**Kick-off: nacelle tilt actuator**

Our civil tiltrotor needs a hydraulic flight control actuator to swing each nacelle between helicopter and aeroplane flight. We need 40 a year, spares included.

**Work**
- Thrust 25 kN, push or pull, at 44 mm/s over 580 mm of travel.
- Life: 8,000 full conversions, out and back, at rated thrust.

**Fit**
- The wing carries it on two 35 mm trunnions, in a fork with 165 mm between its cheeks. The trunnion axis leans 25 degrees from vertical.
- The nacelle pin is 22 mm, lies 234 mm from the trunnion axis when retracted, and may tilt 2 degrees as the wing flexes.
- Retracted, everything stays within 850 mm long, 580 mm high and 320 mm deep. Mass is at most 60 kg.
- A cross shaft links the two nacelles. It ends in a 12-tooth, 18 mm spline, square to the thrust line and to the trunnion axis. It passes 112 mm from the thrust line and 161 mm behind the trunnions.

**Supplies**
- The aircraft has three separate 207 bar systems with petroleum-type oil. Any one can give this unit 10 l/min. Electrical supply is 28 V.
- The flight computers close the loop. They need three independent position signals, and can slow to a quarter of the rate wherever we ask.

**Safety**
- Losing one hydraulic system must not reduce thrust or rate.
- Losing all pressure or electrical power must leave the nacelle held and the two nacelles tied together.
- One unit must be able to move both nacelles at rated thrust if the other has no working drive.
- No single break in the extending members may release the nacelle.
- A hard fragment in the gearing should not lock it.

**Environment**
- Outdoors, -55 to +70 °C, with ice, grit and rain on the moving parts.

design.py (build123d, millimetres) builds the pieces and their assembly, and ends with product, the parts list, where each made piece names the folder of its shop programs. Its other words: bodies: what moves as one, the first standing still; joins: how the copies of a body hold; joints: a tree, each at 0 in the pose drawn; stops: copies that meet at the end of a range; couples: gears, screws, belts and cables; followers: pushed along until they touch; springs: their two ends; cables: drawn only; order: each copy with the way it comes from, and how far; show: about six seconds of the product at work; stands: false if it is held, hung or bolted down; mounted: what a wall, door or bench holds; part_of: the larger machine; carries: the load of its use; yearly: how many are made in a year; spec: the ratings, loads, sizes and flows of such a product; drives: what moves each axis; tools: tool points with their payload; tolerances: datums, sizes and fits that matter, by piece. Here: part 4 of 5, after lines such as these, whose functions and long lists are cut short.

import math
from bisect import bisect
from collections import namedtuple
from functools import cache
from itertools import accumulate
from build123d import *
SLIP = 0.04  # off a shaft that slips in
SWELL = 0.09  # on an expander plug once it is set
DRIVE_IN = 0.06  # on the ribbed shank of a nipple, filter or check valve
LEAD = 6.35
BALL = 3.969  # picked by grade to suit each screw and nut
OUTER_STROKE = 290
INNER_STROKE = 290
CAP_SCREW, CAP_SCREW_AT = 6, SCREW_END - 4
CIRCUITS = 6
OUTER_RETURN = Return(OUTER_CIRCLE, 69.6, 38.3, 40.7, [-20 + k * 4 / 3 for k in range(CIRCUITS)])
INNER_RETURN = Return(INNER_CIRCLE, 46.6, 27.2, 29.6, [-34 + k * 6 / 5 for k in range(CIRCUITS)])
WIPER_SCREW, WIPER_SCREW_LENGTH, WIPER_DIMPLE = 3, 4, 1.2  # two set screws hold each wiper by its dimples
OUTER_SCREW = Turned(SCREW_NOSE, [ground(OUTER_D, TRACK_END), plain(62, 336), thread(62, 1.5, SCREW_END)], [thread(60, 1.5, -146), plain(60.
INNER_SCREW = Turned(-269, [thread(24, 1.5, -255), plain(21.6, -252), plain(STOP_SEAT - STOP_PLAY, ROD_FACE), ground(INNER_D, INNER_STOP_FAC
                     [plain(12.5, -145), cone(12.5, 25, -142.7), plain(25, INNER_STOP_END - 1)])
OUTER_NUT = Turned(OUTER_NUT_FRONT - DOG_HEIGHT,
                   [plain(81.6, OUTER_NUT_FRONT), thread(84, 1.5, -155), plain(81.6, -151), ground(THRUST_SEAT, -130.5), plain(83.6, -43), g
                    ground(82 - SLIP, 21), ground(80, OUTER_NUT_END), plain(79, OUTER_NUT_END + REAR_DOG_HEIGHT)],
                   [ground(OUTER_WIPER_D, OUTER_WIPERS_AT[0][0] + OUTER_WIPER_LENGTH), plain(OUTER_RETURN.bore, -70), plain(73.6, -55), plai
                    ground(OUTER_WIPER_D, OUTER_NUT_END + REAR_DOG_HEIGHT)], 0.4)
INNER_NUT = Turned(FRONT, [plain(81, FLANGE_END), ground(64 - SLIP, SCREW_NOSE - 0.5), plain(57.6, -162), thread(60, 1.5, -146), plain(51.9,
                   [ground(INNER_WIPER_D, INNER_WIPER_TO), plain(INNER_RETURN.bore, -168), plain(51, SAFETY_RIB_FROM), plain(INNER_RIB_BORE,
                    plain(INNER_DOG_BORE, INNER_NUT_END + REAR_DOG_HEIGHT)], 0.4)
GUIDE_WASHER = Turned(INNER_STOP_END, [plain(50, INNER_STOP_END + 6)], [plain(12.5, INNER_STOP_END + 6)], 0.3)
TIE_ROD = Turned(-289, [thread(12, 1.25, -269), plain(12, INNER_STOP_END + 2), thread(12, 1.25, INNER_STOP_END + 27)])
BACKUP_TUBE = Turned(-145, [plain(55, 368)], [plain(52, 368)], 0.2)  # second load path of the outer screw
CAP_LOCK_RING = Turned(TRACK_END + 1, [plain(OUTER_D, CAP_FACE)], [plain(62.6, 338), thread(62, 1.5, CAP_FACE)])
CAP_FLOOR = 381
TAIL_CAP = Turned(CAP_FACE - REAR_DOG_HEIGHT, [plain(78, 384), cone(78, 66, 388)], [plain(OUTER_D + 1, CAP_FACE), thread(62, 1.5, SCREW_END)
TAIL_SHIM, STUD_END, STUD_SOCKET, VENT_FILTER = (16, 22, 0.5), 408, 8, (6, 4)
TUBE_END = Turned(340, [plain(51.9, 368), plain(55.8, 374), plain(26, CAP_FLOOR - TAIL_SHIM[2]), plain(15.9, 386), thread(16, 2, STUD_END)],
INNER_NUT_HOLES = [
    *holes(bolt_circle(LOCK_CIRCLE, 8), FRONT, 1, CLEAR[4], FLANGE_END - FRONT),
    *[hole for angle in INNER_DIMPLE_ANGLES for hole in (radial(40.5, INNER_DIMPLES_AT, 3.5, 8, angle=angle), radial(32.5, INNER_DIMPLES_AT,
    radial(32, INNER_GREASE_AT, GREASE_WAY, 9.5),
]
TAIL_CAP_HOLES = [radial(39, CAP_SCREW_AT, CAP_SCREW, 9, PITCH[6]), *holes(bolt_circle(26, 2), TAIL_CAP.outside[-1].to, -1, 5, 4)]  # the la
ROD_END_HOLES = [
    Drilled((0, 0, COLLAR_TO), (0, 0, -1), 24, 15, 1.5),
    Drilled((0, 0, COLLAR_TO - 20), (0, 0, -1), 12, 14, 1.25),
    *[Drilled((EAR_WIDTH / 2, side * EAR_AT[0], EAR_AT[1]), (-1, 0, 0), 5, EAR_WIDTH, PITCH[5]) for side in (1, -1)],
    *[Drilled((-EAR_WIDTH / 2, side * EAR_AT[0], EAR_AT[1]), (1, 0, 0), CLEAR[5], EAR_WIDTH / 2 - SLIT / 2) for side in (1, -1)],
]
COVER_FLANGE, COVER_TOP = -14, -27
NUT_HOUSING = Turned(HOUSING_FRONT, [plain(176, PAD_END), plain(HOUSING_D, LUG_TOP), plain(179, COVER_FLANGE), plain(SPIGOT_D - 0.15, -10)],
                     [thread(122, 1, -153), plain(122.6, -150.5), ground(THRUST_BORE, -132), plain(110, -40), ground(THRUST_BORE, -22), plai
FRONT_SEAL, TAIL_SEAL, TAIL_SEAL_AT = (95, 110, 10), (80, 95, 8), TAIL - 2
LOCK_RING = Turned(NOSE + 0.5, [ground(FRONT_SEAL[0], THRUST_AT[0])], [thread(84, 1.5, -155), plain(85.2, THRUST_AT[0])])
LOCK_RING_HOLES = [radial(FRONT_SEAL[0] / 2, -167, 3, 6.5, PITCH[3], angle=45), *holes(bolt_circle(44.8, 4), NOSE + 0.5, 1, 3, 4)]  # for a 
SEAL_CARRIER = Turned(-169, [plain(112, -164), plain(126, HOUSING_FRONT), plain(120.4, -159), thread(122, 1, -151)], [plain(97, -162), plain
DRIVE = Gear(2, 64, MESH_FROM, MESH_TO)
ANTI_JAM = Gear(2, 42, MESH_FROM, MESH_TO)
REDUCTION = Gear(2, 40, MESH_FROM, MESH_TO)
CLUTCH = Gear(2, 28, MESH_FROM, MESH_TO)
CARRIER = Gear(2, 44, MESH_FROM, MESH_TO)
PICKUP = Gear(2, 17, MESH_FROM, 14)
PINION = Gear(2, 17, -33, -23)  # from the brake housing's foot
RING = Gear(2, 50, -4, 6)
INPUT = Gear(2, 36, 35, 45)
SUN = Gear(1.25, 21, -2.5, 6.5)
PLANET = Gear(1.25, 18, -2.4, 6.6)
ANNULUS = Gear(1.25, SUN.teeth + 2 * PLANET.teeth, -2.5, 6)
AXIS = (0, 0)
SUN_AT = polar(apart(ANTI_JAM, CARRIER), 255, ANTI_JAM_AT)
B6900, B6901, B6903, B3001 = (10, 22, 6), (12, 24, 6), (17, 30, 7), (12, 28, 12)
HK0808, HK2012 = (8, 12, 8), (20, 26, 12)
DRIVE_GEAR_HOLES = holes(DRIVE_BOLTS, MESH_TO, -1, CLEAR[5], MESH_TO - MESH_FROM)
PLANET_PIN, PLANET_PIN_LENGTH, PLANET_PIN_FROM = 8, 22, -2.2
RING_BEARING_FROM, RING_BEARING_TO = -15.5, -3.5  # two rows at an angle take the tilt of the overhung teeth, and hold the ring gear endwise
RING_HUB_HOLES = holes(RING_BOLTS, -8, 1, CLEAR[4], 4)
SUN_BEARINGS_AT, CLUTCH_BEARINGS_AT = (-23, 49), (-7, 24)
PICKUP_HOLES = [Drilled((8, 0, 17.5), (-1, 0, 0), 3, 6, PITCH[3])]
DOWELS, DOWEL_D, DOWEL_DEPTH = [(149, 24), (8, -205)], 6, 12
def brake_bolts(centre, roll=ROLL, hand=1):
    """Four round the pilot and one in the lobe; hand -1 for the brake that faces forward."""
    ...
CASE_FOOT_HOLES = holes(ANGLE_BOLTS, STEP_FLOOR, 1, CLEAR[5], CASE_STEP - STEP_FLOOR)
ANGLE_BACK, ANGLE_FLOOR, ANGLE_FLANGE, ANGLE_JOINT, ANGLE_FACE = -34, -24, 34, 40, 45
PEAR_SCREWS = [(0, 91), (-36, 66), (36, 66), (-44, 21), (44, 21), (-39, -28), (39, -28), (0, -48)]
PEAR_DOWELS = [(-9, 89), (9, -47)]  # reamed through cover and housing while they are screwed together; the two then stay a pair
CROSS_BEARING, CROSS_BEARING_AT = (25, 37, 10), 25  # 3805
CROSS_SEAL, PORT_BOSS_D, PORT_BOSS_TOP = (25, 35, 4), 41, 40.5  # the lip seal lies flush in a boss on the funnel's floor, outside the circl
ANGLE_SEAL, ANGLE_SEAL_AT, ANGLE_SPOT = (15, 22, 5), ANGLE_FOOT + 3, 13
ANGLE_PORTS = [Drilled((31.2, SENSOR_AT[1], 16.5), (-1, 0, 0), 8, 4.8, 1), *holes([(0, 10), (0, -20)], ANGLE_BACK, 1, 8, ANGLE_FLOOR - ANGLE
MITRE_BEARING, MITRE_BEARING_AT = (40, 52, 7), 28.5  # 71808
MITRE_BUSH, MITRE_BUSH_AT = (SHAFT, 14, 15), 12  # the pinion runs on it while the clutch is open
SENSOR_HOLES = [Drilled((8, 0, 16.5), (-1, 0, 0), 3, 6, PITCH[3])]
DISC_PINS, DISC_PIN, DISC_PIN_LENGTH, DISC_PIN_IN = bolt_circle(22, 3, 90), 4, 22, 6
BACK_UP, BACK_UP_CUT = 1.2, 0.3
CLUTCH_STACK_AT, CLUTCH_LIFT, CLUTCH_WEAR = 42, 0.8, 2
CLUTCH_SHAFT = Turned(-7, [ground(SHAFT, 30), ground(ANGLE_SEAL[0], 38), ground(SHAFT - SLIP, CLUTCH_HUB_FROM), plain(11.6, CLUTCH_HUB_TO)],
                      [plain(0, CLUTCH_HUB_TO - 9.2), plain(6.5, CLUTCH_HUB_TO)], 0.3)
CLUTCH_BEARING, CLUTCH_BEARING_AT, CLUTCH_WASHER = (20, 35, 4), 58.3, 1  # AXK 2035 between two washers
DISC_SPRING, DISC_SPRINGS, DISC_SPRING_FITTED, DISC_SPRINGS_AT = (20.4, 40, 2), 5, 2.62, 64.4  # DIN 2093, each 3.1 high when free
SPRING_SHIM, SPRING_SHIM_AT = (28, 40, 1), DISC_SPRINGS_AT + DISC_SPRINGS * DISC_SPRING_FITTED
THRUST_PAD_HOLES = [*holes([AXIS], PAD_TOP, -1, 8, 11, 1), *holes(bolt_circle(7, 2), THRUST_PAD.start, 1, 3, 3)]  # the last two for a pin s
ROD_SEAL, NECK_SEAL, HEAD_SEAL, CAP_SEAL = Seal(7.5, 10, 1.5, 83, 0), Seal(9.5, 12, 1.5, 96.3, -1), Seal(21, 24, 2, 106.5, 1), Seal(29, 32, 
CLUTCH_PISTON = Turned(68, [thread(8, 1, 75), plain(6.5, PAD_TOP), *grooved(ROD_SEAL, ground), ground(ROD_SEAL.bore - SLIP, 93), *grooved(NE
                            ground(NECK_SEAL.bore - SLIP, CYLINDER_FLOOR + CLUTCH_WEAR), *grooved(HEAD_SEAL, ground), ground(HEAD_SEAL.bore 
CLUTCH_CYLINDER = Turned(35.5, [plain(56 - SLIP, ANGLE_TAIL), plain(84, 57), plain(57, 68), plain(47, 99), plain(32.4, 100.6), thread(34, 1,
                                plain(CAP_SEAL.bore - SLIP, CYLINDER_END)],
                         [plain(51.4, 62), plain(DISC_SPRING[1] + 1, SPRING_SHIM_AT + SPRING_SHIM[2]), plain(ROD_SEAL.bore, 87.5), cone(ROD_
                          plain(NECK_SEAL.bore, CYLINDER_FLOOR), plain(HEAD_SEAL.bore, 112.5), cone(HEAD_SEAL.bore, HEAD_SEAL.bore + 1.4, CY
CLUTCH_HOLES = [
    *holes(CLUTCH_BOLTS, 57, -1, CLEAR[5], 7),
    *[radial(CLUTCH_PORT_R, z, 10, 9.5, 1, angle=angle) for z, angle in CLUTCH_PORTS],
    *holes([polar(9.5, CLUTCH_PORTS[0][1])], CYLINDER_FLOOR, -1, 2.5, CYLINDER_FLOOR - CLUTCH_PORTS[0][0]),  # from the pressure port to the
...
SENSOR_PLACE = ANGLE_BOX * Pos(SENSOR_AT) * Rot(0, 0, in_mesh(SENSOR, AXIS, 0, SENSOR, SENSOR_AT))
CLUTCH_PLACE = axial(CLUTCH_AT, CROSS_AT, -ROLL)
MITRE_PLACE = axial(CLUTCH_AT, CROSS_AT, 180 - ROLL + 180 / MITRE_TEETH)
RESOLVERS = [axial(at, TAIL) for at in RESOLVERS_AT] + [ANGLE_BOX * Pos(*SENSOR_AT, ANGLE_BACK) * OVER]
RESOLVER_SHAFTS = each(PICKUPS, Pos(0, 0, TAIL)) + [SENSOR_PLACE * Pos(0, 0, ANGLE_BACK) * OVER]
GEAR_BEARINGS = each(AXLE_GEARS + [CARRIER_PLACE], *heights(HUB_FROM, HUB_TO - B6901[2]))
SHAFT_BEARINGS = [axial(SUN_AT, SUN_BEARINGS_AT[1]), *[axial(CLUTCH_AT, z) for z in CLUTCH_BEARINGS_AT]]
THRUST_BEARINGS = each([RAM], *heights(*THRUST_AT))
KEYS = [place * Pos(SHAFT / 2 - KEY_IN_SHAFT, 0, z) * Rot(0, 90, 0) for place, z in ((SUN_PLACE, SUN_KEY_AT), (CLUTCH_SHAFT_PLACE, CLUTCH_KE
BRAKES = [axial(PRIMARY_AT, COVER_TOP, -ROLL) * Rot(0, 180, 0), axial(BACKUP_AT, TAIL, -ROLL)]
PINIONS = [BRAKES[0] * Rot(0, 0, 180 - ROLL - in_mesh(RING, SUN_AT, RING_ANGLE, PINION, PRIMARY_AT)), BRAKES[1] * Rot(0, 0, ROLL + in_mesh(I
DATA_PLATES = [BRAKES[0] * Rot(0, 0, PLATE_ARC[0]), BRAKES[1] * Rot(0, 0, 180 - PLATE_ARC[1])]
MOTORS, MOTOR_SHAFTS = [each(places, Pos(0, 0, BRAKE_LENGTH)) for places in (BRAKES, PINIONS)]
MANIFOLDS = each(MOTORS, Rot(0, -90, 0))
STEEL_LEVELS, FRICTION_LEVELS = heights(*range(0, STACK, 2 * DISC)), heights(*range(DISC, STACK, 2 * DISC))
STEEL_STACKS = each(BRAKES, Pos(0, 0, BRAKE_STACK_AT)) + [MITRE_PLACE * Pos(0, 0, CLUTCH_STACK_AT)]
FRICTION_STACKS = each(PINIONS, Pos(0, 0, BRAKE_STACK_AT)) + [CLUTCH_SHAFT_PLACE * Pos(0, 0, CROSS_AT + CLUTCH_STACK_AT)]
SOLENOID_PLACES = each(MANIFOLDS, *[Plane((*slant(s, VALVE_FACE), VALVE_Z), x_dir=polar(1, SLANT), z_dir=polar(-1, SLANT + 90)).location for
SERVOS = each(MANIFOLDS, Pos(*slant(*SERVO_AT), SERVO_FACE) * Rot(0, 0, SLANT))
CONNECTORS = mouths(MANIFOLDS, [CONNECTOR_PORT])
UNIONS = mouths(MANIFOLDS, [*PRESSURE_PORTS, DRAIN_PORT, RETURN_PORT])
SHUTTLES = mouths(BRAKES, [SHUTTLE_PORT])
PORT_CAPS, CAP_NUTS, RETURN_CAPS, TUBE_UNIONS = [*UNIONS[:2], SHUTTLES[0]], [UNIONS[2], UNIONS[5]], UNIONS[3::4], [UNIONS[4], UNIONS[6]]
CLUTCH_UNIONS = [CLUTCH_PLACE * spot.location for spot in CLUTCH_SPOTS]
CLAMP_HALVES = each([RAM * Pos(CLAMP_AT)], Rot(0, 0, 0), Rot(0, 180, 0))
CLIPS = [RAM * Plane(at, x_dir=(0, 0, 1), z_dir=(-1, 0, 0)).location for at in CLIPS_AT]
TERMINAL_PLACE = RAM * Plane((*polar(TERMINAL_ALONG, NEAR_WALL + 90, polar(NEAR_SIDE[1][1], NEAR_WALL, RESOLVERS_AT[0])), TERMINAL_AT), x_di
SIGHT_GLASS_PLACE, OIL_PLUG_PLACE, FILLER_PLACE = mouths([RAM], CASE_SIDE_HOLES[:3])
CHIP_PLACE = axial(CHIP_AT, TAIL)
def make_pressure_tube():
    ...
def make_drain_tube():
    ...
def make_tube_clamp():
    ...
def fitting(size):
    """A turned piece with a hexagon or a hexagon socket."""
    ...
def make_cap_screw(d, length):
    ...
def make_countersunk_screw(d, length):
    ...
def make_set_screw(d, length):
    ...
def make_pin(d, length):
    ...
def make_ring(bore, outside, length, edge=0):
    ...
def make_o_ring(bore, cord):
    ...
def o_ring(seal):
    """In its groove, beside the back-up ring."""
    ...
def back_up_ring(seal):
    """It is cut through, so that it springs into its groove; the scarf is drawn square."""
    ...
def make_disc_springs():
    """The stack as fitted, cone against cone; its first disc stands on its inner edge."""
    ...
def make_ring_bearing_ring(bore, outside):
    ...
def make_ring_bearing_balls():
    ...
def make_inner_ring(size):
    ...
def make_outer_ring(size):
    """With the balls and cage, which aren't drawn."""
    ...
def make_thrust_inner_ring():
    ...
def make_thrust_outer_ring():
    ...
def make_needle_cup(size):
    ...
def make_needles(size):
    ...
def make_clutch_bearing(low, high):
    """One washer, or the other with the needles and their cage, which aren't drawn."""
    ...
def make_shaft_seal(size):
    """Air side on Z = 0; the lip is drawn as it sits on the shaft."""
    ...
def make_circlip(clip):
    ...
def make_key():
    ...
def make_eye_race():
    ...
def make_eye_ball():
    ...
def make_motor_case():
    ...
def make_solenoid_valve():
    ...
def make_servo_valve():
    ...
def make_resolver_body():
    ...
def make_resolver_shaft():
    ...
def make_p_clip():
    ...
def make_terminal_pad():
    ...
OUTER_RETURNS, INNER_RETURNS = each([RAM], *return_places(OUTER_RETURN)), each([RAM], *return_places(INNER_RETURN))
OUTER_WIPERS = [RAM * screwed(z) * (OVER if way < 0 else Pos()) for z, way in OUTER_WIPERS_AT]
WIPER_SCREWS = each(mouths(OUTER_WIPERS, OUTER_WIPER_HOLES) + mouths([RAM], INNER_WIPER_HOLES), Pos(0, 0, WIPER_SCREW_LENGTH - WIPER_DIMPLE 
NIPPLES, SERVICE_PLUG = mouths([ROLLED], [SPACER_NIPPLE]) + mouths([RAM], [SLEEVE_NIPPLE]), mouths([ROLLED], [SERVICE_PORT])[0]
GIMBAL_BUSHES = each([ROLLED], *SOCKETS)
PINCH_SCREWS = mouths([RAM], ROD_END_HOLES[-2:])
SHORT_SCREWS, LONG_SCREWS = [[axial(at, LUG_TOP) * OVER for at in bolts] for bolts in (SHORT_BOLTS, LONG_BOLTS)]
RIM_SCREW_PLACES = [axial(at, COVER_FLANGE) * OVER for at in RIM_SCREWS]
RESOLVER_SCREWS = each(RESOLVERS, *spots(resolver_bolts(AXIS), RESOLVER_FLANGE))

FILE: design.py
SET_SCREWS = each(mouths(PICKUPS, PICKUP_HOLES) + mouths([SENSOR_PLACE], SENSOR_HOLES) + mouths([RAM], LOCK_RING_HOLES[:1]), Pos(0, 0, -0.5))
CAP_SET_SCREW, LOCK_SCREW = mouths([RAM], [TAIL_CAP_HOLES[0], INNER_NUT_HOLES[0]])
PLANET_NEEDLES = each(PLANETS, Pos(0, 0, PLANET.start + 0.5))
RING_BEARING_PLACE = RING_PLACE * Pos(0, 0, RING_BEARING_FROM)
ANGLE_PLUGS = mouths([ANGLE_BOX], ANGLE_PORTS)
PINION_NEEDLES = each(BRAKES, Pos(0, 0, 1 - BRAKE_SPIGOT))
CLUTCH_SPRING_PLACE, CLUTCH_BEARING_PLACE = CLUTCH_SHAFT_PLACE * Pos(0, 0, CLUTCH_SHAFT.inside[0].to), CLUTCH_PLACE * Pos(0, 0, CLUTCH_BEARING_AT)
BRAKE_SPRINGS = each(BRAKES, *spots(SPRINGS_AT, SPRING_SEAT))
SOLENOID_SCREW_PLACES = each(SOLENOID_PLACES, *spots(grid(SOLENOID_BOLTS), SOLENOID_FLANGE_T))
SERVO_SCREW_PLACES = each(SERVOS, *spots(grid(SERVO_BOLTS), SERVO_BLOCKS[0][2]))
LARGE_PLUG_PLACES, SMALL_PLUG_PLACES, STEEL_PLUG_PLACES = [mouths(MANIFOLDS, listed) for listed in (LARGE_PLUGS, SMALL_PLUGS, STEEL_PLUGS)]
GALLERY_PLUGS, FINE_PLUG_PLACES, RELEASE_PLUGS = [each(mouths(frames, listed), Pos(0, 0, -6.5)) for frames, listed in ((MANIFOLDS, PRESSED_PLUGS), (MANIFOLDS, FINE_PLUG_SEATS), (BRAKES, RELEASE_WAYS))]
BLEED_PLUGS = mouths(BRAKES, [BLEED_PORT])
TRANSDUCERS, BYPASS_VALVES = mouths(MANIFOLDS, [TRANSDUCER_PORT]), mouths(MANIFOLDS, [BYPASS_PORT])
CHECK_VALVES = each(mouths(MANIFOLDS, [CHECK_SEAT]), Pos(0, 0, -CHECK_VALVE_AT - CHECK_VALVE[1]))
VALVE_SOCKETS = each(mouths(MANIFOLDS, SOCKET_WAYS), Pos(0, 0, -SOCKET_LENGTH))

if __name__ == "__main__":
    outer_return, inner_return = make_outer_return(), make_inner_return()
    (outer_row, outer_pair), (inner_row, inner_pair) = ball_circuit(OUTER_RETURN), ball_circuit(INNER_RETURN)
    outer_wiper, gimbal_bush, gear_axle, reduction_gear = make_outer_wiper(), make_gimbal_bush(), make_gear_axle(), make_reduction_gear()
    planet, pickup_pinion, steel_disc, friction_disc = make_planet(), make_pickup_pinion(), make_steel_disc(), make_friction_disc()
    brake_housing, brake_piston, brake_spring, pinion_shaft = make_brake_housing(), make_brake_piston(), make_brake_spring(), make_pinion_shaft()
    brake_hub, brake_cover, data_plate, manifold, tube_clamp = make_brake_hub(), make_brake_cover(), make_data_plate(), make_manifold(), make_tube_clamp()
    motor_case, solenoid_valve, servo_valve, resolver_body, resolver_shaft = make_motor_case(), make_solenoid_valve(), make_servo_valve(), make_resolver_body(), make_resolver_shaft()
    inner_6901, outer_6901, steel_plug, large_union = make_inner_ring(B6901), make_outer_ring(B6901), fitting(STEEL_PLUG), fitting(LARGE_UNION)
    m4x10, m5x16, m5x25 = make_cap_screw(4, 10), make_cap_screw(5, 16), make_cap_screw(5, 25)
    assembly = Compound(children=[
        ROLLED * make_nut_housing(),  # Nut housing-1
        *[place * gimbal_bush for place in GIMBAL_BUSHES],  # Gimbal bush
        SERVICE_PLUG * steel_plug,  # Service plug-1
        RAM * make_seal_carrier(),  # Seal carrier-1
        RAM * Pos(0, 0, SEAL_CARRIER.inside[0].to) * make_shaft_seal(FRONT_SEAL),  # Front seal-1
        *[place * make_thrust_outer_ring() for place in THRUST_BEARINGS],  # Thrust bearing outer
        *[place * make_thrust_inner_ring() for place in THRUST_BEARINGS],  # Thrust bearing inner
        *[place * make_cap_screw(6, 20) for place in SHORT_SCREWS],  # Short housing screw
        *[place * make_cap_screw(6, 35) for place in LONG_SCREWS],  # Long housing screw
        RAM * make_outer_nut(),  # Outer nut-1
        *[place * outer_return for place in OUTER_RETURNS],  # Outer ball return
        *[place * outer_row for place in OUTER_RETURNS],  # Outer ball row
        *[place * outer_pair for place in each(OUTER_RETURNS, Pos(), Rot(0, 0, 180))],  # Outer crossing balls
        *[place * outer_wiper for place in OUTER_WIPERS],  # Outer wiper
        *[place * make_set_screw(WIPER_SCREW, WIPER_SCREW_LENGTH) for place in WIPER_SCREWS],  # Wiper screw
        ROLLED * make_bearing_spacer(),  # Bearing spacer-1
        *[place * turned_piece(NIPPLE) for place in NIPPLES],  # Grease nipple
        RAM * make_lock_ring(),  # Lock ring-1
        RAM * make_drive_gear(),  # Drive gear-1
        *[place * make_cap_screw(5, 20) for place in mouths([RAM], DRIVE_GEAR_HOLES)],  # Drive gear screw
        RAM * make_outer_screw(),  # Outer screw-1
        RAM * make_inner_nut(),  # Inner nut-1
        *[place * inner_return for place in INNER_RETURNS],  # Inner ball return
        *[place * inner_row for place in INNER_RETURNS],  # Inner ball row
        *[place * inner_pair for place in each(INNER_RETURNS, Pos(), Rot(0, 0, 180))],  # Inner crossing balls
        RAM * make_inner_wiper(),  # Inner wiper-1
        RAM * make_front_sleeve(),  # Front sleeve-1
        LOCK_SCREW * make_cap_screw(4, 25),  # Lock screw-1
        RAM * turned_piece(BACKUP_TUBE),  # Backup tube-1
        RAM * make_tube_end(),  # Tube end-1
        RAM * Pos(0, 0, TUBE_END.inside[0].to + 0.5) * make_pin(VENT_FILTER[0] + DRIVE_IN, VENT_FILTER[1]),  # Vent filter-1
        RAM * Pos(0, 0, CAP_FLOOR - TAIL_SHIM[2]) * make_ring(*TAIL_SHIM),  # Tail shim-1
        RAM * make_cap_lock_ring(),  # Cap lock ring-1
        RAM * make_tail_cap(),  # Tail cap-1
        CAP_SET_SCREW * make_set_screw(CAP_SCREW, 10),  # Cap set screw-1
        RAM * Pos(0, 0, TAIL_CAP.outside[-1].to) * fitting(TAIL_NUT),  # Tail nut-1
        RAM * make_inner_screw(),  # Inner screw-1
        RAM * make_rod_stop(),  # Rod stop-1
        RAM * make_inner_stop(),  # Inner stop-1

        RAM * make_guide_ring(),  # Guide ring-1
        RAM * make_guide_washer(),  # Guide washer-1
        RAM * make_tie_rod(),  # Tie rod-1
        RAM * Pos(0, 0, GUIDE_WASHER.outside[-1].to) * fitting(TIE_NUT),  # Tie rod nut-1
        RAM * make_rod_end(),  # Rod end-1
        *[place * m5x16 for place in PINCH_SCREWS],  # Pinch screw
        EYE * make_eye_race(),  # Eye bearing race-1
        EYE * make_eye_ball(),  # Eye bearing ball-1
        RAM * make_gear_cover(),  # Gear cover-1
        RAM * make_gear_case(),  # Gear case-1
        *[axial(at, COVER_FLANGE + 1) * make_pin(DOWEL_D, 24) for at in DOWELS],  # Case dowel
        *[place * m5x25 for place in RIM_SCREW_PLACES],  # Rim screw
        RAM * Pos(0, 0, TAIL_SEAL_AT) * OVER * make_shaft_seal(TAIL_SEAL),  # Tail seal-1
        SIGHT_GLASS_PLACE * fitting(SIGHT_GLASS),  # Sight glass-1
        OIL_PLUG_PLACE * fitting(OIL_PLUG),  # Oil plug-1
        FILLER_PLACE * fitting(BREATHER),  # Filler plug-1
        CHIP_PLACE * fitting(CHIP_SENSOR),  # Chip sensor-1
        *[place * make_p_clip() for place in CLIPS],  # Lead clip
        *[place * Pos(0, 0, 2 * CLIP_BAND) * make_cap_screw(4, 8) for place in CLIPS],  # Clip screw
        TERMINAL_PLACE * make_terminal_pad(),  # Terminal pad-1
        *[place * gear_axle for place in AXLES],  # Gear axle
        AXLE_GEARS[0] * make_anti_jam_gear(),  # Anti-jam gear-1
        *[place * reduction_gear for place in AXLE_GEARS[1:]],  # Reduction gear
        *[place * outer_6901 for place in GEAR_BEARINGS],  # Gear bearing outer
        *[place * inner_6901 for place in GEAR_BEARINGS],  # Gear bearing inner
        *[place * outer_6901 for place in SHAFT_BEARINGS],  # Shaft bearing outer
        *[place * inner_6901 for place in SHAFT_BEARINGS],  # Shaft bearing inner
        axial(SUN_AT, SUN_BEARINGS_AT[0]) * make_outer_ring(B6900),  # Sun bearing outer-1
        axial(SUN_AT, SUN_BEARINGS_AT[0]) * make_inner_ring(B6900),  # Sun bearing inner-1
        SUN_PLACE * make_sun_shaft(),  # Sun shaft-1
        SUN_PLACE * make_sun_spacer(),  # Sun spacer-1
        SUN_PLACE * make_input_gear(),  # Input gear-1
        *[place * make_key() for place in KEYS],  # Key
        CARRIER_PLACE * make_carrier_gear(),  # Carrier gear-1
        *[place * Pos(0, 0, PLANET_PIN_FROM) * make_pin(PLANET_PIN, PLANET_PIN_LENGTH) for place in PLANETS],  # Planet pin
        *[place * planet for place in PLANETS],  # Planet
        *[place * make_needle_cup(HK0808) for place in PLANET_NEEDLES],  # Planet bearing cup
        *[place * make_needles(HK0808) for place in PLANET_NEEDLES],  # Planet bearing needles
        RING_PLACE * make_ring_gear(),  # Ring gear-1
        RING_PLACE * make_ring_hub(),  # Ring hub-1
        *[place * make_countersunk_screw(4, 12) for place in mouths([RING_PLACE], RING_HUB_HOLES)],  # Ring screw
        RING_BEARING_PLACE * make_ring_bearing_ring(RING_LANDS[1], B3001[1]),  # Ring bearing outer-1
        RING_BEARING_PLACE * make_ring_bearing_balls(),  # Ring bearing balls-1
        RING_BEARING_PLACE * make_ring_bearing_ring(B3001[0], RING_LANDS[0]),  # Ring bearing inner-1
        *[place * resolver_body for place in RESOLVERS],  # Resolver body
        *[place * resolver_shaft for place in RESOLVER_SHAFTS],  # Resolver shaft
        *[place * fitting(RESOLVER_CAP) for place in RESOLVERS],  # Resolver cap
        *[place * m4x10 for place in RESOLVER_SCREWS],  # Resolver screw
        *[place * pickup_pinion for place in PICKUPS],  # Pickup pinion
        SENSOR_PLACE * make_sensor_gear(),  # Sensor gear-1
        *[place * make_set_screw(3, 5) for place in SET_SCREWS],  # Set screw
        ANGLE_BOX * make_angle_housing(),  # Angle housing-1
        *[place * make_countersunk_screw(5, 12) for place in mouths([RAM], CASE_FOOT_HOLES)],  # Angle housing screw
        *[place * steel_plug for place in ANGLE_PLUGS],  # Angle housing plug
        CLUTCH_PLACE * Pos(0, 0, ANGLE_SEAL_AT) * make_shaft_seal(ANGLE_SEAL),  # Angle seal-1
        ANGLE_BOX * make_angle_cover(),  # Angle cover-1
        *[place * m4x10 for place in each([ANGLE_BOX], *spots(PEAR_SCREWS, ANGLE_FACE))],  # Angle cover screw
        *[place * make_pin(3, 10) for place in each([ANGLE_BOX], *spots(PEAR_DOWELS, ANGLE_FLANGE + 0.5))],  # Angle cover dowel
        ANGLE_BOX * make_mitre_gear(),  # Mitre gear-1
        ANGLE_BOX * Pos(0, 0, CROSS_BEARING_AT) * make_outer_ring(CROSS_BEARING),  # Cross bearing outer-1
        ANGLE_BOX * Pos(0, 0, CROSS_BEARING_AT) * make_inner_ring(CROSS_BEARING),  # Cross bearing inner-1
        ANGLE_BOX * Pos(0, 0, CROSS_BEARING_AT + CROSS_BEARING[2]) * make_circlip(SHAFT_CLIP_25),  # Cross circlip-1
        ANGLE_BOX * Pos(0, 0, PORT_BOSS_TOP) * OVER * make_shaft_seal(CROSS_SEAL),  # Cross seal-1
        MITRE_PLACE * make_mitre_pinion(),  # Mitre pinion-1
        MITRE_PLACE * Pos(0, 0, MITRE_BUSH_AT) * make_ring(*MITRE_BUSH, 0.3),  # Mitre bush-1
        MITRE_PLACE * Pos(0, 0, MITRE_BEARING_AT) * make_outer_ring(MITRE_BEARING),  # Mitre bearing outer-1
        MITRE_PLACE * Pos(0, 0, MITRE_BEARING_AT) * make_inner_ring(MITRE_BEARING),  # Mitre bearing inner-1
        CLUTCH_SHAFT_PLACE * make_clutch_shaft(),  # Clutch shaft-1
        CLUTCH_SHAFT_PLACE * make_clutch_gear(),  # Clutch gear-1
        FRICTION_STACKS[2] * make_clutch_hub(),  # Clutch hub-1
        CLUTCH_SPRING_PLACE * make_clutch_spring(),  # Clutch spring-1
        CLUTCH_PLACE * make_pressure_plate(),  # Pressure plate-1
        CLUTCH_BEARING_PLACE * make_clutch_bearing(0, CLUTCH_BEARING[2] - CLUTCH_WASHER),  # Clutch bearing needles-1
        CLUTCH_BEARING_PLACE * make_clutch_bearing(CLUTCH_BEARING[2] - CLUTCH_WASHER, CLUTCH_BEARING[2]),  # Clutch bearing washer-1
        CLUTCH_PLACE * make_thrust_pad(),  # Thrust pad-1
        CLUTCH_PLACE * Pos(0, 0, DISC_SPRINGS_AT) * make_disc_springs(),  # Disc spring stack-1
        CLUTCH_PLACE * Pos(0, 0, SPRING_SHIM_AT) * make_ring(*SPRING_SHIM),  # Spring shim-1
        CLUTCH_PLACE * make_clutch_piston(),  # Clutch piston-1
        CLUTCH_PLACE * o_ring(ROD_SEAL),  # Clutch rod seal-1
        CLUTCH_PLACE * o_ring(NECK_SEAL),  # Clutch neck seal-1
        CLUTCH_PLACE * back_up_ring(NECK_SEAL),  # Neck back-up ring-1
        CLUTCH_PLACE * o_ring(HEAD_SEAL),  # Clutch piston seal-1
        CLUTCH_PLACE * back_up_ring(HEAD_SEAL),  # Head back-up ring-1
        CLUTCH_PLACE * make_clutch_cylinder(),  # Clutch cylinder-1
        *[place * m5x16 for place in mouths([CLUTCH_PLACE], CLUTCH_HOLES[:4])],  # Clutch screw
        CLUTCH_PLACE * o_ring(CAP_SEAL),  # Clutch cap seal-1
        CLUTCH_PLACE * make_clutch_cap(),  # Clutch cap-1
        *[place * steel_disc for place in each(STEEL_STACKS, *STEEL_LEVELS)],  # Steel disc
        *[place * friction_disc for place in each(FRICTION_STACKS, *FRICTION_LEVELS)],  # Friction disc
        *[place * make_pin(DISC_PIN, DISC_PIN_LENGTH) for place in each(STEEL_STACKS, *spots(DISC_PINS, -DISC_PIN_IN))],  # Disc pin
        *[place * brake_housing for place in BRAKES],  # Brake housing
        *[place * m5x16 for place in each(BRAKES, *spots(brake_bolts(AXIS, 0), WINDOW_FROM))],  # Brake screw
        *[place * data_plate for place in DATA_PLATES],  # Data plate
        *[place * make_pin(4 + SWELL, 6) for place in RELEASE_PLUGS],  # Release plug
        *[place * steel_plug for place in BLEED_PLUGS],  # Bleed plug
        SHUTTLES[0] * fitting(SHUTTLE_VALVE),  # Shuttle valve-1
        SHUTTLES[1] * fitting(BRAKE_PLUG),  # Brake plug-1
        *[place * pinion_shaft for place in PINIONS],  # Pinion shaft
        *[place * make_needle_cup(HK2012) for place in PINION_NEEDLES],  # Pinion needle cup
        *[place * make_needles(HK2012) for place in PINION_NEEDLES],  # Pinion needles
        *[place * Pos(0, 0, PINION_BEARING_AT) * make_outer_ring(B6903) for place in BRAKES],  # Pinion bearing outer
        *[place * Pos(0, 0, PINION_BEARING_AT) * make_inner_ring(B6903) for place in BRAKES],  # Pinion bearing inner
        *[place * Pos(0, 0, PINION_SHAFT.outside[2].to) * make_circlip(SHAFT_CLIP_17) for place in BRAKES],  # Pinion circlip
        *[place * brake_hub for place in FRICTION_STACKS[:2]],  # Brake hub
        *[place * brake_piston for place in BRAKES],  # Brake piston
        *[place * o_ring(SMALL_SEAL) for place in BRAKES],  # Small piston seal
        *[place * back_up_ring(SMALL_SEAL) for place in BRAKES],  # Small back-up ring
        *[place * o_ring(LARGE_SEAL) for place in BRAKES],  # Large piston seal
        *[place * back_up_ring(LARGE_SEAL) for place in BRAKES],  # Large back-up ring
        *[place * brake_spring for place in BRAKE_SPRINGS],  # Brake spring
        *[place * brake_cover for place in MOTORS],  # Brake cover
        *[place * make_countersunk_screw(4, 12) for place in mouths(MOTORS, BRAKE_COVER_HOLES)],  # Brake cover screw
        *[place * Pos(*RELEASE_PORT, -0.4 * RELEASE_SEAL[1]) * make_o_ring(*RELEASE_SEAL) for place in MOTORS],  # Release port seal
        MOTORS[0] * motor_case,  # Primary motor case-1
        MOTOR_SHAFTS[0] * fitting(MOTOR_OUTPUT),  # Primary motor shaft-1
        MOTORS[1] * motor_case,  # Backup motor case-1
        MOTOR_SHAFTS[1] * fitting(MOTOR_OUTPUT),  # Backup motor shaft-1
        *[place * manifold for place in MANIFOLDS],  # Manifold
        *[place * make_cap_screw(6, 25) for place in each(MOTORS, *spots(MANIFOLD_BOLTS, MANIFOLD_FLANGE))],  # Manifold screw
        *[place * solenoid_valve for place in SOLENOID_PLACES],  # Solenoid valve
        *[place * m4x10 for place in SOLENOID_SCREW_PLACES],  # Solenoid screw
        *[place * servo_valve for place in SERVOS],  # Servo valve
        *[place * make_cap_screw(4, 12) for place in SERVO_SCREW_PLACES],  # Servo screw
        *[place * fitting(TRANSDUCER) for place in TRANSDUCERS],  # Pressure transducer
        *[place * fitting(BYPASS_VALVE) for place in BYPASS_VALVES],  # Bypass valve
        *[place * make_ring(CHECK_VALVE_BORE, CHECK_VALVE[0] + DRIVE_IN, CHECK_VALVE[1], 0.4) for place in CHECK_VALVES],  # Check valve
        *[place * make_pin(SOCKET_D - SLIP, SOCKET_LENGTH) for place in VALVE_SOCKETS],  # Valve socket
        *[place * fitting(CONNECTOR) for place in CONNECTORS],  # Connector
        *[place * fitting(CONNECTOR_CAP) for place in CONNECTORS],  # Connector cap
        *[place * fitting(LARGE_PLUG) for place in LARGE_PLUG_PLACES],  # Large plug
        *[place * fitting(SMALL_PLUG) for place in SMALL_PLUG_PLACES],  # Small plug
        *[place * steel_plug for place in STEEL_PLUG_PLACES],  # Steel plug
        *[place * make_pin(6 + SWELL, 6) for place in GALLERY_PLUGS],  # Gallery plug
        *[place * make_pin(FINE_PLUG + SWELL, 6) for place in FINE_PLUG_PLACES],  # Fine plug
        *[place * large_union for place in UNIONS],  # Union
        *[place * fitting(PORT_CAP) for place in PORT_CAPS],  # Port cap
        *[place * fitting(CAP_NUT) for place in CAP_NUTS],  # Cap nut
        *[place * fitting(RETURN_CAP) for place in RETURN_CAPS],  # Return cap
        *[place * fitting(SMALL_UNION) for place in CLUTCH_UNIONS],  # Clutch union
        RAM * make_pressure_tube(),  # Pressure tube-1
        RAM * make_drain_tube(),  # Drain tube-1
        *[place * fitting(SMALL_TUBE_NUT) for place in CLUTCH_UNIONS],  # Small tube nut
        *[place * fitting(LARGE_TUBE_NUT) for place in TUBE_UNIONS],  # Large tube nut
        *[place * tube_clamp for place in CLAMP_HALVES],  # Tube clamp
        mouths(CLAMP_HALVES, CLAMP_HOLES)[0] * make_cap_screw(4, 12),  # Clamp screw-1
        mouths(CLAMP_HALVES, CLAMP_HOLES)[1] * fitting(CLAMP_NUT),  # Clamp nut-1
    ])


# ================================================================== product

ALLOY, CASE_STEEL, STAINLESS, HARD_STAINLESS = "alloy steel 42CrMo4", "case-hardening steel 16MnCr5", "stainless steel 304", "stainless steel 420"
WROUGHT, CAST, BRONZE = "aluminium 7075-T6", "aluminium A356", "phosphor bronze"
TAN, RED, GREEN, BLUE, PLATED = "#c8a55e paint", "#d8231c plastic", "#b5c866 paint", "#23407e aluminium", "#b5a060 steel"
TAILWARD, FORWARD = [1, 0, 0], [-1, 0, 0]


def point(place, *local):
    return [round(v, 3) for v in (place * Pos(*local) if local else place).position]


def way(place, local=(0, 0, 1)):
    return [round(v, 6) for v in (place * Pos(local)).position - place.position]


def threads(turned):
    return [{"male": male, "d": step.d, "pitch": step.pitch, "from": [0, 0, start], "to": [0, 0, step.to]} for male, steps in ((True, turned.outside), (False, turned.inside))
            for step, start in zip(steps, [turned.start] + [s.to for s in steps]) if step.pitch]


def tapped(listed):
    return [{"male": False, "d": hole.d, "pitch": hole.pitch, "from": list(hole.at), "to": list(Vector(hole.at) + Vector(hole.along) * hole.depth)} for hole in listed if hole.pitch]


def made(material, finish, planned=()):
    return {"material": material, "finish": finish, **({"threads": planned} if planned else {})}


def bought(name, material, finish, grams, size=None, **more):
    return {"bought": name, "material": material, "finish": finish, "grams": grams, **({"threads": threads(size.turned)} if size else {}), **more}


def standard(name, finish="steel"):
    return {"bought": name, "finish": finish}


def two_parts(first, second, name, grams, material="bearing steel", finish="ground steel"):
    return {piece: bought(name, material, finish, mass) for piece, mass in zip((first, second), grams)}


MADE = {
    "Nut housing": made(HARD_STAINLESS, "polished stainless steel", threads(NUT_HOUSING)),
    "Gimbal bush": made(CASE_STEEL, "blackened steel"),
    "Seal carrier": made(ALLOY, "blackened steel", threads(SEAL_CARRIER)),
    "Outer nut": made(CASE_STEEL, "ground steel", threads(OUTER_NUT)),
    "Outer ball return": made(ALLOY, "steel"),
    "Outer wiper": made(BRONZE, "bronze"),
    "Bearing spacer": made(ALLOY, "steel"),
    "Lock ring": made(ALLOY, "blackened steel", threads(LOCK_RING)),
    "Drive gear": made(CASE_STEEL, "steel"),
    "Outer screw": made(ALLOY, "blackened steel", threads(OUTER_SCREW)),
    "Inner nut": made(CASE_STEEL, "ground steel", threads(INNER_NUT)),
    "Inner ball return": made(ALLOY, "steel"),
    "Inner wiper": made(BRONZE, "bronze"),
    "Front sleeve": made(HARD_STAINLESS, "polished stainless steel"),
    "Tube end": made(ALLOY, "blackened steel", threads(TUBE_END)),
    "Cap lock ring": made(ALLOY, "#d8301c paint", threads(CAP_LOCK_RING)),
    "Tail cap": made(ALLOY, GREEN, threads(TAIL_CAP)),
    "Inner screw": made(ALLOY, "blackened steel", threads(INNER_SCREW)),
    "Rod stop": made(ALLOY, "blackened steel"),
    "Inner stop": made(ALLOY, "steel"),
    "Guide ring": made("phenolic laminate", "brown plastic"),
    "Tie rod": made(ALLOY, "steel", threads(TIE_ROD)),
    "Rod end": made(ALLOY, PLATED, tapped(ROD_END_HOLES[:2])),
    "Gear cover": made(WROUGHT, "aluminium"),
    "Gear case": made(CAST, TAN),
    "Gear axle": made(ALLOY, "steel"),
    **{name: made(CASE_STEEL, "steel") for name in ("Anti-jam gear", "Reduction gear", "Sun shaft", "Input gear", "Carrier gear", "Planet", "Ring gear", "Mitre gear", "Mitre pinion",
                                                    "Clutch shaft", "Clutch gear", "Pinion shaft")},
    "Clutch piston": made(CASE_STEEL, "steel", threads(CLUTCH_PISTON)),
    "Thrust pad": made(ALLOY, "steel", tapped(THRUST_PAD_HOLES)),
    **{name: made(ALLOY, "steel") for name in ("Guide washer", "Sun spacer", "Ring hub", "Pickup pinion", "Sensor gear", "Pressure plate", "Clutch hub", "Brake hub", "Brake piston", "Brake cover")},
    "Angle housing": made(WROUGHT, TAN),
    "Angle cover": made(WROUGHT, "#a3ab97 paint"),
    "Clutch spring": made("spring steel", "steel"),
    "Clutch cylinder": made(WROUGHT, "aluminium", threads(CLUTCH_CYLINDER)),
    "Clutch cap": made(WROUGHT, "#d8231c paint", threads(CLUTCH_CAP)),
    "Steel disc": made("spring steel", "steel"),
    "Friction disc": made(BRONZE, "bronze"),
    "Brake housing": made(WROUGHT, "#a8944c aluminium"),
    "Data plate": made("aluminium 5052-H32", "#d8180f paint"),
    "Brake spring": made("spring steel", "steel"),
    "Manifold": made(CAST, "#c9ccd0 paint"),
    "Pressure tube": made(STAINLESS, "stainless steel"),
    "Drain tube": made(STAINLESS, "stainless steel"),
    "Tube clamp": made(WROUGHT, "#3d6da8 aluminium"),
}
# Motors, valves, transducers, connectors and resolvers are aircraft units, sold to the buyer's installation drawing
BOUGHT = {
    **two_parts("Thrust bearing outer", "Thrust bearing inner", "angular contact ball bearing 71917, 85 x 120 x 18, sealed and greased, one of a matched pair", (370, 170)),
    **two_parts("Cross bearing outer", "Cross bearing inner", "double row angular contact ball bearing 3805-2RS, 25 x 37 x 10", (21, 12)),
    **two_parts("Mitre bearing outer", "Mitre bearing inner", "angular contact ball bearing 71808, 40 x 52 x 7", (19, 13)),
    **two_parts("Planet bearing cup", "Planet bearing needles", "drawn cup needle bearing HK0808, 8 x 12 x 8", (1.49, 1.22)),
    **{f"Ring bearing {part}": bought("double row angular contact ball bearing 3001, 12 x 28 x 12", "bearing steel", "ground steel", grams)
       for part, grams in (("outer", 17), ("balls", 6), ("inner", 10))},
    **two_parts("Pinion needle cup", "Pinion needles", "drawn cup needle bearing HK2012, 20 x 26 x 12", (7.7, 6.3)),
    **two_parts("Eye bearing race", "Eye bearing ball", "spherical plain bearing GE 22 PW with PTFE liner, 22 x 42 x 28", (55, 110), "stainless steel", "stainless steel"),
    **two_parts("Clutch bearing needles", "Clutch bearing washer", "needle thrust bearing AXK 2035 with two AS washers, 20 x 35 x 4", (15, 5)),
    **two_parts("Primary motor case", "Primary motor shaft", "hydraulic axial piston motor cartridge, 3.9 cm3, 207 bar, with its seals", (340, 190), "steel", "steel"),
    **two_parts("Backup motor case", "Backup motor shaft", "hydraulic axial piston motor cartridge, 1.8 cm3, 207 bar, with its seals", (340, 190), "steel", "steel"),
    **two_parts("Resolver body", "Resolver shaft", "geared brushless resolver, size 8, 7 V 4 kHz", (120, 8), "stainless steel", "stainless steel"),
    **two_parts("Gear bearing outer", "Gear bearing inner", "deep groove ball bearing 6901 C3, 12 x 24 x 6", (7.5, 3.5), finish="steel"),
    **{f"{name} bearing {ring}": standard(f"BEARING {number}") for name, number in (("Shaft", 6901), ("Sun", 6900), ("Pinion", 6903)) for ring in ("outer", "inner")},
    **{name: standard(f"ISO4762 {size}", "blackened steel") for name, size in (
        ("Short housing screw", "M6x20"), ("Long housing screw", "M6x35"), ("Drive gear screw", "M5x20"), ("Rim screw", "M5x25"), ("Clip screw", "M4x8"), ("Angle cover screw", "M4x10"),
        ("Manifold screw", "M6x25"), ("Lock screw", "M4x25"))},
    **{name: standard(f"ISO4762 {size}", PLATED) for name, size in (
        ("Pinch screw", "M5x16"), ("Resolver screw", "M4x10"), ("Clutch screw", "M5x16"), ("Brake screw", "M5x16"), ("Solenoid screw", "M4x10"), ("Servo screw", "M4x12"),
        ("Clamp screw", "M4x12"))},

    **{name: standard(size) for name, size in (
        ("Ring screw", "ISO10642 M4x12"), ("Angle housing screw", "ISO10642 M5x12"), ("Set screw", "ISO4026 M3x5"), ("Cap set screw", "ISO4026 M6x10"), ("Tie rod nut", "ISO4032 M12x1.25"),
        ("Wiper screw", "ISO4026 M3x4"), ("Brake cover screw", "ISO10642 M4x12"), ("Clamp nut", "ISO4032 M4"), ("Case dowel", "ISO2338 6x24"), ("Angle cover dowel", "ISO2338 3x10"))},
    **{name: standard(f"ORING {bore}x{cord}", "black rubber") for name, (bore, cord) in (("Release port seal", RELEASE_SEAL), *[(name, (seal.root, seal.cord)) for name, seal in (
        ("Clutch rod seal", ROD_SEAL), ("Clutch neck seal", NECK_SEAL), ("Clutch piston seal", HEAD_SEAL), ("Clutch cap seal", CAP_SEAL), ("Small piston seal", SMALL_SEAL),
        ("Large piston seal", LARGE_SEAL))])},  # all in low-temperature nitrile, for the cold, like the captive seals of plugs and unions
    **{f"{name} back-up ring": bought(f"scarf-cut PTFE back-up ring {seal.root} x {seal.bore} x {BACK_UP}", "PTFE", "white plastic", grams, flexible=True)
       for name, seal, grams in (("Neck", NECK_SEAL, 0.1), ("Head", HEAD_SEAL, 0.3), ("Small", SMALL_SEAL, 0.6), ("Large", LARGE_SEAL, 0.7))},
    "Tail nut": standard("ISO4032 M16", GREEN),
    **{name: bought(f"bearing balls {BALL}, grade 10, set of {count}", "bearing steel", "polished steel", round(0.256 * count, 1))
       for name, count in (("Outer ball row", 48), ("Inner ball row", 30), ("Outer crossing balls", 2), ("Inner crossing balls", 2))},
    "Backup tube": bought("carbon fibre tube 55 x 52, ground", "carbon fibre composite", "black plastic", 205),
    "Front seal": bought("rotary shaft seal 95 x 110 x 10, type A, fluorosilicone", "rubber", "black rubber", 42),
    "Tail seal": bought("rotary shaft seal 80 x 95 x 8, type A, fluorosilicone", "rubber", "black rubber", 30),
    "Angle seal": bought("rotary shaft seal 15 x 22 x 5, type A, fluorosilicone", "rubber", "black rubber", 2),
    "Cross seal": bought("rotary shaft seal 25 x 35 x 4, type A, fluorosilicone", "rubber", "black rubber", 3),
    "Mitre bush": bought("wrapped plain bush 12 x 14 x 15, PTFE on steel, ISO 3547", "steel", "steel", 4.6),
    "Disc spring stack": bought("five disc springs DIN 2093 40 x 20.4 x 2, stacked in series", "spring steel", "oiled spring steel", 73),
    "Spring shim": bought("shim ring DIN 988 28 x 40 x 1", "spring steel", "steel", 5),
    "Tail shim": bought("shim ring DIN 988 16 x 22 x 0.5", "spring steel", "steel", 0.7),
    "Grease nipple": bought("flush drive-in grease nipple 4, funnel type", "steel", PLATED, 0.3),
    "Vent filter": bought("press-in vent filter 6 x 4, sintered", "bronze", "bronze", 0.7),
    "Planet pin": bought("hardened dowel pin 8 h6 x 22", "bearing steel", "ground steel", 8.6),
    "Disc pin": bought("hardened dowel pin ISO 8734 4 x 22", "bearing steel", "ground steel", 2.1),
    "Key": bought("parallel key DIN6885 A 4 x 4 x 16, steel C45", "steel C45", "bright steel", 1.9),
    "Cross circlip": bought("shaft circlip DIN 471 25 x 1.2, groove 23.9 x 1.3", "spring steel", "blackened steel", 1.9),
    "Pinion circlip": bought("shaft circlip DIN 471 17 x 1, groove 16.2 x 1.1", "spring steel", "blackened steel", 0.8),
    "Sight glass": bought("oil level glass M22x1.5", "aluminium", BLUE, 16, SIGHT_GLASS),
    "Oil plug": bought("port plug M8x1 with captive seal, hexagon socket 4", "aluminium", "#f0c400 paint", 3.5, OIL_PLUG),
    "Filler plug": bought("filler plug with breather M12x1.5", "aluminium", "#93a5a0 paint", 6, BREATHER),
    "Chip sensor": bought("magnetic chip sensor M14x1.5, 28 V, with plug", "stainless steel", PLATED, 80, CHIP_SENSOR),
    "Lead clip": bought("nylon P-clip 3 mm, 10 wide, M4", "pa6", "white plastic", 0.5),
    "Terminal pad": bought("bondable terminal pad, two poles", "pa6", "white plastic", 1),
    "Resolver cap": bought("push-on protective cap 17", "ldpe", RED, 1.2),
    "Solenoid valve": bought("3/2 solenoid valve, normally shut and vented, 28 V 0.5 A, 207 bar, with its seals and plug", "stainless steel", "nickel", 210),
    "Servo valve": bought("two-stage servo valve, 15 l/min, 8 mA, 207 bar, with its seals and plug", "stainless steel", "#b3a67c paint", 400),
    "Pressure transducer": bought("differential pressure transducer M14x1.5, 10 V, 207 bar, with its seals", "stainless steel", "dark steel", 100, TRANSDUCER),
    "Bypass valve": bought("bypass and relief valve cartridge M12x1.5, normally open, shut by pilot pressure, 240 bar, with its seals", "stainless steel", "dark steel", 40, BYPASS_VALVE),
    "Shuttle valve": bought("shuttle valve cartridge M10x1 with union M14x1.5, 207 bar, with its seals", "stainless steel", "stainless steel", 35, SHUTTLE_VALVE),
    "Check valve": bought("press-in check valve 9 x 16 with screen, 207 bar", "stainless steel", "stainless steel", 5),
    "Valve socket": bought("keyed two-pole socket insert 5 x 6, 1 A", "pa6", "black plastic", 0.2),
    "Connector": bought("circular connector, 19 pins, screw-in shell M36x1.5", "aluminium", "#93a5a0 paint", 70, CONNECTOR),
    "Connector cap": bought("push-on protective cap 36", "ldpe", RED, 5),
    "Large plug": bought("port plug M12x1.5 with captive seal", "aluminium", BLUE, 6, LARGE_PLUG),
    "Small plug": bought("port plug M8x1 with captive seal", "aluminium", BLUE, 2.5, SMALL_PLUG),
    **{name: bought("screw plug DIN908 M8x1 with captive seal, steel, hexagon socket 4", "mild steel S235", PLATED, 5.1, STEEL_PLUG) for name in ("Steel plug", "Bleed plug", "Service plug", "Angle housing plug")},
    "Brake plug": bought("screw plug DIN908 M10x1 with captive seal, steel, hexagon socket 5", "mild steel S235", PLATED, 7.5, BRAKE_PLUG),
    "Gallery plug": bought("expander plug 6", "stainless steel", "stainless steel", 1.2),
    "Fine plug": bought("expander plug 5", "stainless steel", "stainless steel", 0.8),
    "Release plug": bought("expander plug 4", "stainless steel", "stainless steel", 0.5),
    "Union": bought("face-seal stud union M14x1.5 with captive seals, for 6.35 tube", "stainless steel", "stainless steel", 38, LARGE_UNION),
    "Clutch union": bought("face-seal stud union M10x1 to M12x1.5 with captive seals, for 6.35 tube", "stainless steel", "stainless steel", 14, SMALL_UNION),
    "Large tube nut": bought("union nut M14x1.5 with swaged face-seal sleeve 6.35", "steel", PLATED, 22, LARGE_TUBE_NUT),
    "Small tube nut": bought("union nut M12x1.5 with swaged face-seal sleeve 6.35", "stainless steel", "stainless steel", 11, SMALL_TUBE_NUT),
    "Cap nut": bought("pressure cap nut M14x1.5", "steel", PLATED, 25, CAP_NUT),
    "Port cap": bought("threaded protective cap M14x1.5", "ldpe", "#58b0dc plastic", 3, PORT_CAP),
    "Return cap": bought("flanged protective cap M14x1.5", "ldpe", "#d8303c plastic", 4, RETURN_CAP),
}


def one(*names, k=1):
    return [f"{name}-{k}" for name in names]


def some(name, count, k=1):
    """The k-th set of so many copies."""
    return [f"{name}-{n + 1}" for n in range((k - 1) * count, k * count)]


def motor(name):
    return one(f"{name.title()} motor case", f"{name.title()} motor shaft")


def circuits(stage):
    return some(f"{stage} ball return", CIRCUITS) + some(f"{stage} ball row", CIRCUITS) + some(f"{stage} crossing balls", 2 * CIRCUITS)


def pairs(firsts, seconds, how):
    return [[a, b, how] for a, b in zip(firsts, seconds * len(firsts) if len(seconds) == 1 else seconds)]


DRIVES = ((1, "primary"), (2, "backup"))
PICKUP_BODIES = ["nut resolver", "idler resolver", "carrier resolver"]
BODIES = {
    "frame": one("Nut housing"),
    "rod": one("Inner screw", "Rod stop", "Inner stop", "Guide ring", "Guide washer", "Tie rod", "Tie rod nut", "Rod end", "Eye bearing race") + some("Pinch screw", 2),
    "eye ball": one("Eye bearing ball"),
    "outer nut": one("Outer nut", "Bearing spacer", "Grease nipple", "Lock ring", "Drive gear") + one("Set screw", k=5) + some("Thrust bearing inner", 2) + some("Outer wiper", 2)
    + some("Wiper screw", 4) + some("Drive gear screw", 6) + circuits("Outer"),
    "outer screw": one("Outer screw", "Inner nut", "Lock screw", "Inner wiper", "Front sleeve", "Backup tube", "Tube end", "Vent filter", "Tail shim", "Cap lock ring", "Tail cap",
                       "Cap set screw", "Tail nut") + one("Grease nipple", k=2) + some("Wiper screw", 2, 3) + circuits("Inner"),
    "anti-jam gear": one("Anti-jam gear") + some("Gear bearing outer", 2, 1),
    "reduction gear": one("Reduction gear") + some("Gear bearing outer", 2, 2),
    "idler": one("Reduction gear", k=2) + some("Gear bearing outer", 2, 3),
    "carrier": one("Carrier gear") + some("Gear bearing outer", 2, 4) + some("Planet pin", 3),
    "sun": one("Sun shaft", "Sun spacer", "Input gear", "Key", "Sun bearing inner", "Ring bearing inner", "Shaft bearing inner") + some("Gear bearing inner", 2, 4),
    **{f"planet cage {k}": one("Planet bearing needles", k=k) for k in (1, 2, 3)},
    **{f"planet {k}": one("Planet", "Planet bearing cup", k=k) for k in (1, 2, 3)},
    "ring cage": one("Ring bearing balls"),
    "ring": one("Ring gear", "Ring hub", "Ring bearing outer") + some("Ring screw", 6),
    "primary cage": one("Pinion needles"),
    **{f"{name} motor": one("Pinion shaft", "Pinion bearing inner", "Pinion circlip", "Brake hub", k=k) + motor(name)[1:] + some("Friction disc", 3, k) for k, name in DRIVES},
    **{f"{name} brake": one("Brake piston", "Small piston seal", "Small back-up ring", "Large piston seal", "Large back-up ring", k=k) for k, name in DRIVES},
    **{name: one("Pickup pinion", "Resolver shaft", "Set screw", k=k + 1) for k, name in enumerate(PICKUP_BODIES)},
    "clutch": one("Clutch shaft", "Clutch gear", "Clutch hub", "Clutch spring", "Mitre pinion", "Mitre bush", "Mitre bearing inner") + one("Key", "Shaft bearing inner", k=2) + one("Shaft bearing inner", k=3)
    + some("Steel disc", 4, 3) + some("Friction disc", 3, 3) + some("Disc pin", 3, 3),
    "pressure plate": one("Pressure plate", "Clutch bearing needles"),
    "clutch piston": one("Clutch piston", "Clutch rod seal", "Clutch neck seal", "Neck back-up ring", "Clutch piston seal", "Head back-up ring", "Thrust pad", "Clutch bearing washer"),
    "cross shaft": one("Mitre gear", "Cross bearing inner", "Cross circlip"),
    "gear resolver": one("Sensor gear") + one("Resolver shaft", "Set screw", k=4),
}


def hinge(name, place, on="frame", axis=TAILWARD):
    return {"name": name, "type": "hinge", "on": on, "moves": name, "at": point(place), "axis": axis}


def couple(follows, drive, ratio, *between):
    return {"follows": follows, "drive": drive, "ratio": ratio, "between": list(between)}


STROKE, TURN = OUTER_STROKE + INNER_STROKE, 360 / LEAD  # degrees of the nut for each mm
SUN_SHARE = SUN.teeth / (SUN.teeth + ANNULUS.teeth)
BACKUP_TURN = -TURN * DRIVE.teeth / CARRIER.teeth / SUN_SHARE * INPUT.teeth / PINION.teeth  # degrees of the backup motor for each mm, with the primary braked
JOINTS = [
    {"name": "stroke", "type": "slide", "on": "frame", "moves": "rod", "at": point(RAM), "axis": FORWARD, "range": [0, STROKE]},
    hinge("outer nut", RAM),
    {"name": "outer stage", "type": "screw", "on": "outer nut", "moves": "outer screw", "at": point(RAM), "axis": FORWARD, "pitch": LEAD, "range": [0, TURN * OUTER_STROKE]},
    {"name": "rod eye", "type": "ball", "on": "rod", "moves": "eye ball", "at": point(EYE), "axis": way(EYE), "range": [-6, 6]},
    *[hinge(name, place) for name, place in zip(("anti-jam gear", "reduction gear", "idler", "carrier", "sun", "ring cage", "clutch", "primary cage", "backup motor", *PICKUP_BODIES),
                                                (*AXLES, SUN_PLACE, SUN_PLACE, SUN_PLACE, CLUTCH_PLACE, *BRAKES, *PICKUPS))],
    *[joint for k, place in enumerate(PLANETS, 1) for joint in (hinge(f"planet cage {k}", place, "carrier"), hinge(f"planet {k}", place, f"planet cage {k}"))],
    hinge("ring", SUN_PLACE, "ring cage"),
    hinge("primary motor", BRAKES[0], "primary cage"),
    hinge("cross shaft", ANGLE_BOX, axis=way(ANGLE_BOX)),
    hinge("gear resolver", SENSOR_PLACE, axis=way(ANGLE_BOX)),
    *[{"name": f"{name} brake", "type": "slide", "on": "frame", "moves": f"{name} brake", "at": point(BRAKES[k - 1]), "axis": way(BRAKES[k - 1]), "range": [0, BRAKE_LIFT],
       "holds_by": "load"} for k, name in DRIVES],
    {"name": "clutch piston", "type": "slide", "on": "frame", "moves": "clutch piston", "at": point(CLUTCH_PLACE), "axis": TAILWARD, "range": [0, CLUTCH_LIFT], "holds_by": "load"},
    {"name": "pressure plate", "type": "slide", "on": "clutch", "moves": "pressure plate", "at": point(CLUTCH_PLACE), "axis": TAILWARD, "range": [0, CLUTCH_LIFT]},
]
COUPLES = [
    couple("outer nut", "stroke", TURN, "Inner ball row-1", "Inner screw-1"),
    couple("anti-jam gear", "outer nut", -DRIVE.teeth / ANTI_JAM.teeth, "Anti-jam gear-1", "Drive gear-1"),
    couple("reduction gear", "anti-jam gear", -ANTI_JAM.teeth / REDUCTION.teeth, "Reduction gear-1", "Anti-jam gear-1"),
    couple("clutch", "reduction gear", -REDUCTION.teeth / CLUTCH.teeth, "Clutch gear-1", "Reduction gear-1"),
    couple("cross shaft", "clutch", -1, "Mitre gear-1", "Mitre pinion-1"),
    couple("gear resolver", "cross shaft", -1, "Sensor gear-1", "Mitre gear-1"),
    couple("idler", "outer nut", -DRIVE.teeth / REDUCTION.teeth, "Reduction gear-2", "Drive gear-1"),
    couple("carrier", "anti-jam gear", -ANTI_JAM.teeth / CARRIER.teeth, "Carrier gear-1", "Anti-jam gear-1"),
    *[couple(name, drive, -driver[0].teeth / PICKUP.teeth, f"Pickup pinion-{k}", copy) for k, name, drive, driver, copy
      in zip((1, 2, 3), PICKUP_BODIES, ("outer nut", "idler", "carrier"), PICKUP_DRIVERS, ("Drive gear-1", "Reduction gear-2", "Carrier gear-1"))],
    couple("sun", "backup motor", -PINION.teeth / INPUT.teeth, "Input gear-1", "Pinion shaft-2"),
    *[couple(f"planet cage {k}", "sun", -SUN.teeth / PLANET.teeth, f"Planet-{k}", "Sun shaft-1") for k in (1, 2, 3)],
    *[couple(f"planet {k}", "carrier", SUN.teeth / PLANET.teeth, f"Planet-{k}", "Sun shaft-1") for k in (1, 2, 3)],
    couple("ring cage", "planet cage 1", PLANET.teeth / ANNULUS.teeth, "Ring gear-1", "Planet-1"),
    couple("ring", "carrier", 1 / (1 - SUN_SHARE), "Ring gear-1", "Planet-1"),
    couple("primary cage", "ring cage", -RING.teeth / PINION.teeth, "Pinion shaft-1", "Ring gear-1"),
    couple("primary motor", "ring", -RING.teeth / PINION.teeth, "Pinion shaft-1", "Ring gear-1"),
]
# Every screw and threaded ring takes thread locker, and the gearbox's faces and pilots take flange sealant; these are not listed
JOINS = [
    *[join for stage in ("Outer", "Inner") for join in pairs(some(f"{stage} ball return", CIRCUITS), one(f"{stage} nut"), "glue")],  # bedded in retaining compound as each circuit is filled
    *pairs(some("Gimbal bush", 2) + some("Thrust bearing outer", 2), one("Nut housing"), "press"),
    *pairs(some("Grease nipple", 2) + one("Vent filter"), one("Bearing spacer", "Front sleeve", "Tube end"), "press"),
    *pairs(one("Cross circlip") + some("Pinion circlip", 2), one("Mitre gear") + some("Pinion shaft", 2), "snap"),
    ["Rod end-1", "Eye bearing race-1", "stake"],
    *pairs(one("Front seal", "Tail seal", "Angle seal", "Cross seal", "Ring bearing outer", "Cross bearing outer", "Mitre bearing inner", "Mitre bush"),
           one("Seal carrier", "Gear case", "Angle housing", "Angle cover", "Ring hub", "Angle cover", "Mitre pinion", "Mitre pinion"), "press"),
    *pairs(one("Clutch hub") + some("Brake hub", 2), one("Clutch shaft") + some("Pinion shaft", 2), "glue"),  # the hexagon drives; retaining compound holds it endwise
    *pairs(one("Inner nut", "Tube end"), one("Backup tube"), "glue"),
    *pairs(some("Gear axle", 3) + some("Case dowel", 2), one("Gear cover"), "press"),
    *pairs(some("Angle cover dowel", 2), one("Angle housing"), "press"),
    *[join for k, gear in enumerate(one("Anti-jam gear") + some("Reduction gear", 2) + one("Carrier gear"), 1) for join in pairs(some("Gear bearing outer", 2, k), [gear], "press")],
    *pairs(some("Planet pin", 3), one("Carrier gear"), "press"),
    *pairs(some("Planet bearing cup", 3), some("Planet", 3), "press"),
    *pairs(some("Disc pin", 3, 3), one("Mitre pinion"), "press"),
    *[join for k, _ in DRIVES for join in pairs(some("Disc pin", 3, k) + one("Pinion needle cup", "Pinion bearing outer", k=k) + some("Release plug", 2, k), one("Brake housing", k=k), "press")],
    *[join for k, _ in DRIVES for join in pairs(some("Gallery plug", len(PRESSED_PLUGS), k) + some("Fine plug", len(FINE_PLUGS), k) + one("Check valve", k=k),
                                                one("Manifold", k=k), "press")],  # expanded by their balls
    *[join for k, _ in DRIVES for join in pairs(some("Valve socket", len(SOCKET_WAYS), k), one("Manifold", k=k), "glue")],
    *pairs(some("Data plate", 2), some("Brake housing", 2), "glue"),
    *pairs(some("Resolver cap", 4) + some("Connector cap", 2), some("Resolver body", 4) + some("Connector", 2), "press"),
    *pairs(some("Small tube nut", 2) + some("Large tube nut", 2), one("Pressure tube", "Drain tube") * 2, "crimp"),  # the swaged sleeve is drawn as part of its nut
    ["Terminal pad-1", "Gear cover-1", "glue"],
]


ALONG_TRACK = {"lead": LEAD, "at": point(RAM)}


def put(copies, come=None, travel=0, **more):
    return {"put": copies, **({"from": come, "travel": travel} if come else {}), **more}


def put_each(name, places, travel, k=None):
    """Steps for copies that go in along their own Z: all of them, or those of drive k."""
    steps, numbered = {}, list(enumerate(places, 1))
    for n, place in numbered if k is None else numbered[(k - 1) * len(places) // 2:k * len(places) // 2]:
        steps.setdefault(tuple(round(v, 4) + 0.0 for v in way(place)), []).append(f"{name}-{n}")
    return [put(copies, list(come), travel) for come, copies in steps.items()]


def group(name, come, travel, *steps):
    return [{"group": name, "steps": list(steps)}, put([f"@{name}"], come, travel)]


def bearing(name, k=1):
    return one(f"{name} bearing outer", f"{name} bearing inner", k=k)


def load_balls(stage, places, travel):
    """Each row is packed in grease and fed along the track; the last four balls and the insert go in through the nut's window."""
    rows = [put(one(f"{stage} ball row", k=k), FORWARD, travel, **ALONG_TRACK) for k in range(CIRCUITS, 0, -1)]
    balls = [put([copy], way(place), 14) for k, place in enumerate(places, 1) for copy in some(f"{stage} crossing balls", 2, k)]
    return *rows, *balls, *put_each(f"{stage} ball return", places, 12)


def wiper_screws(k):
    return [put(one("Wiper screw", k=n), way(WIPER_SCREWS[n - 1]), 14) for n in (2 * k - 1, 2 * k)]
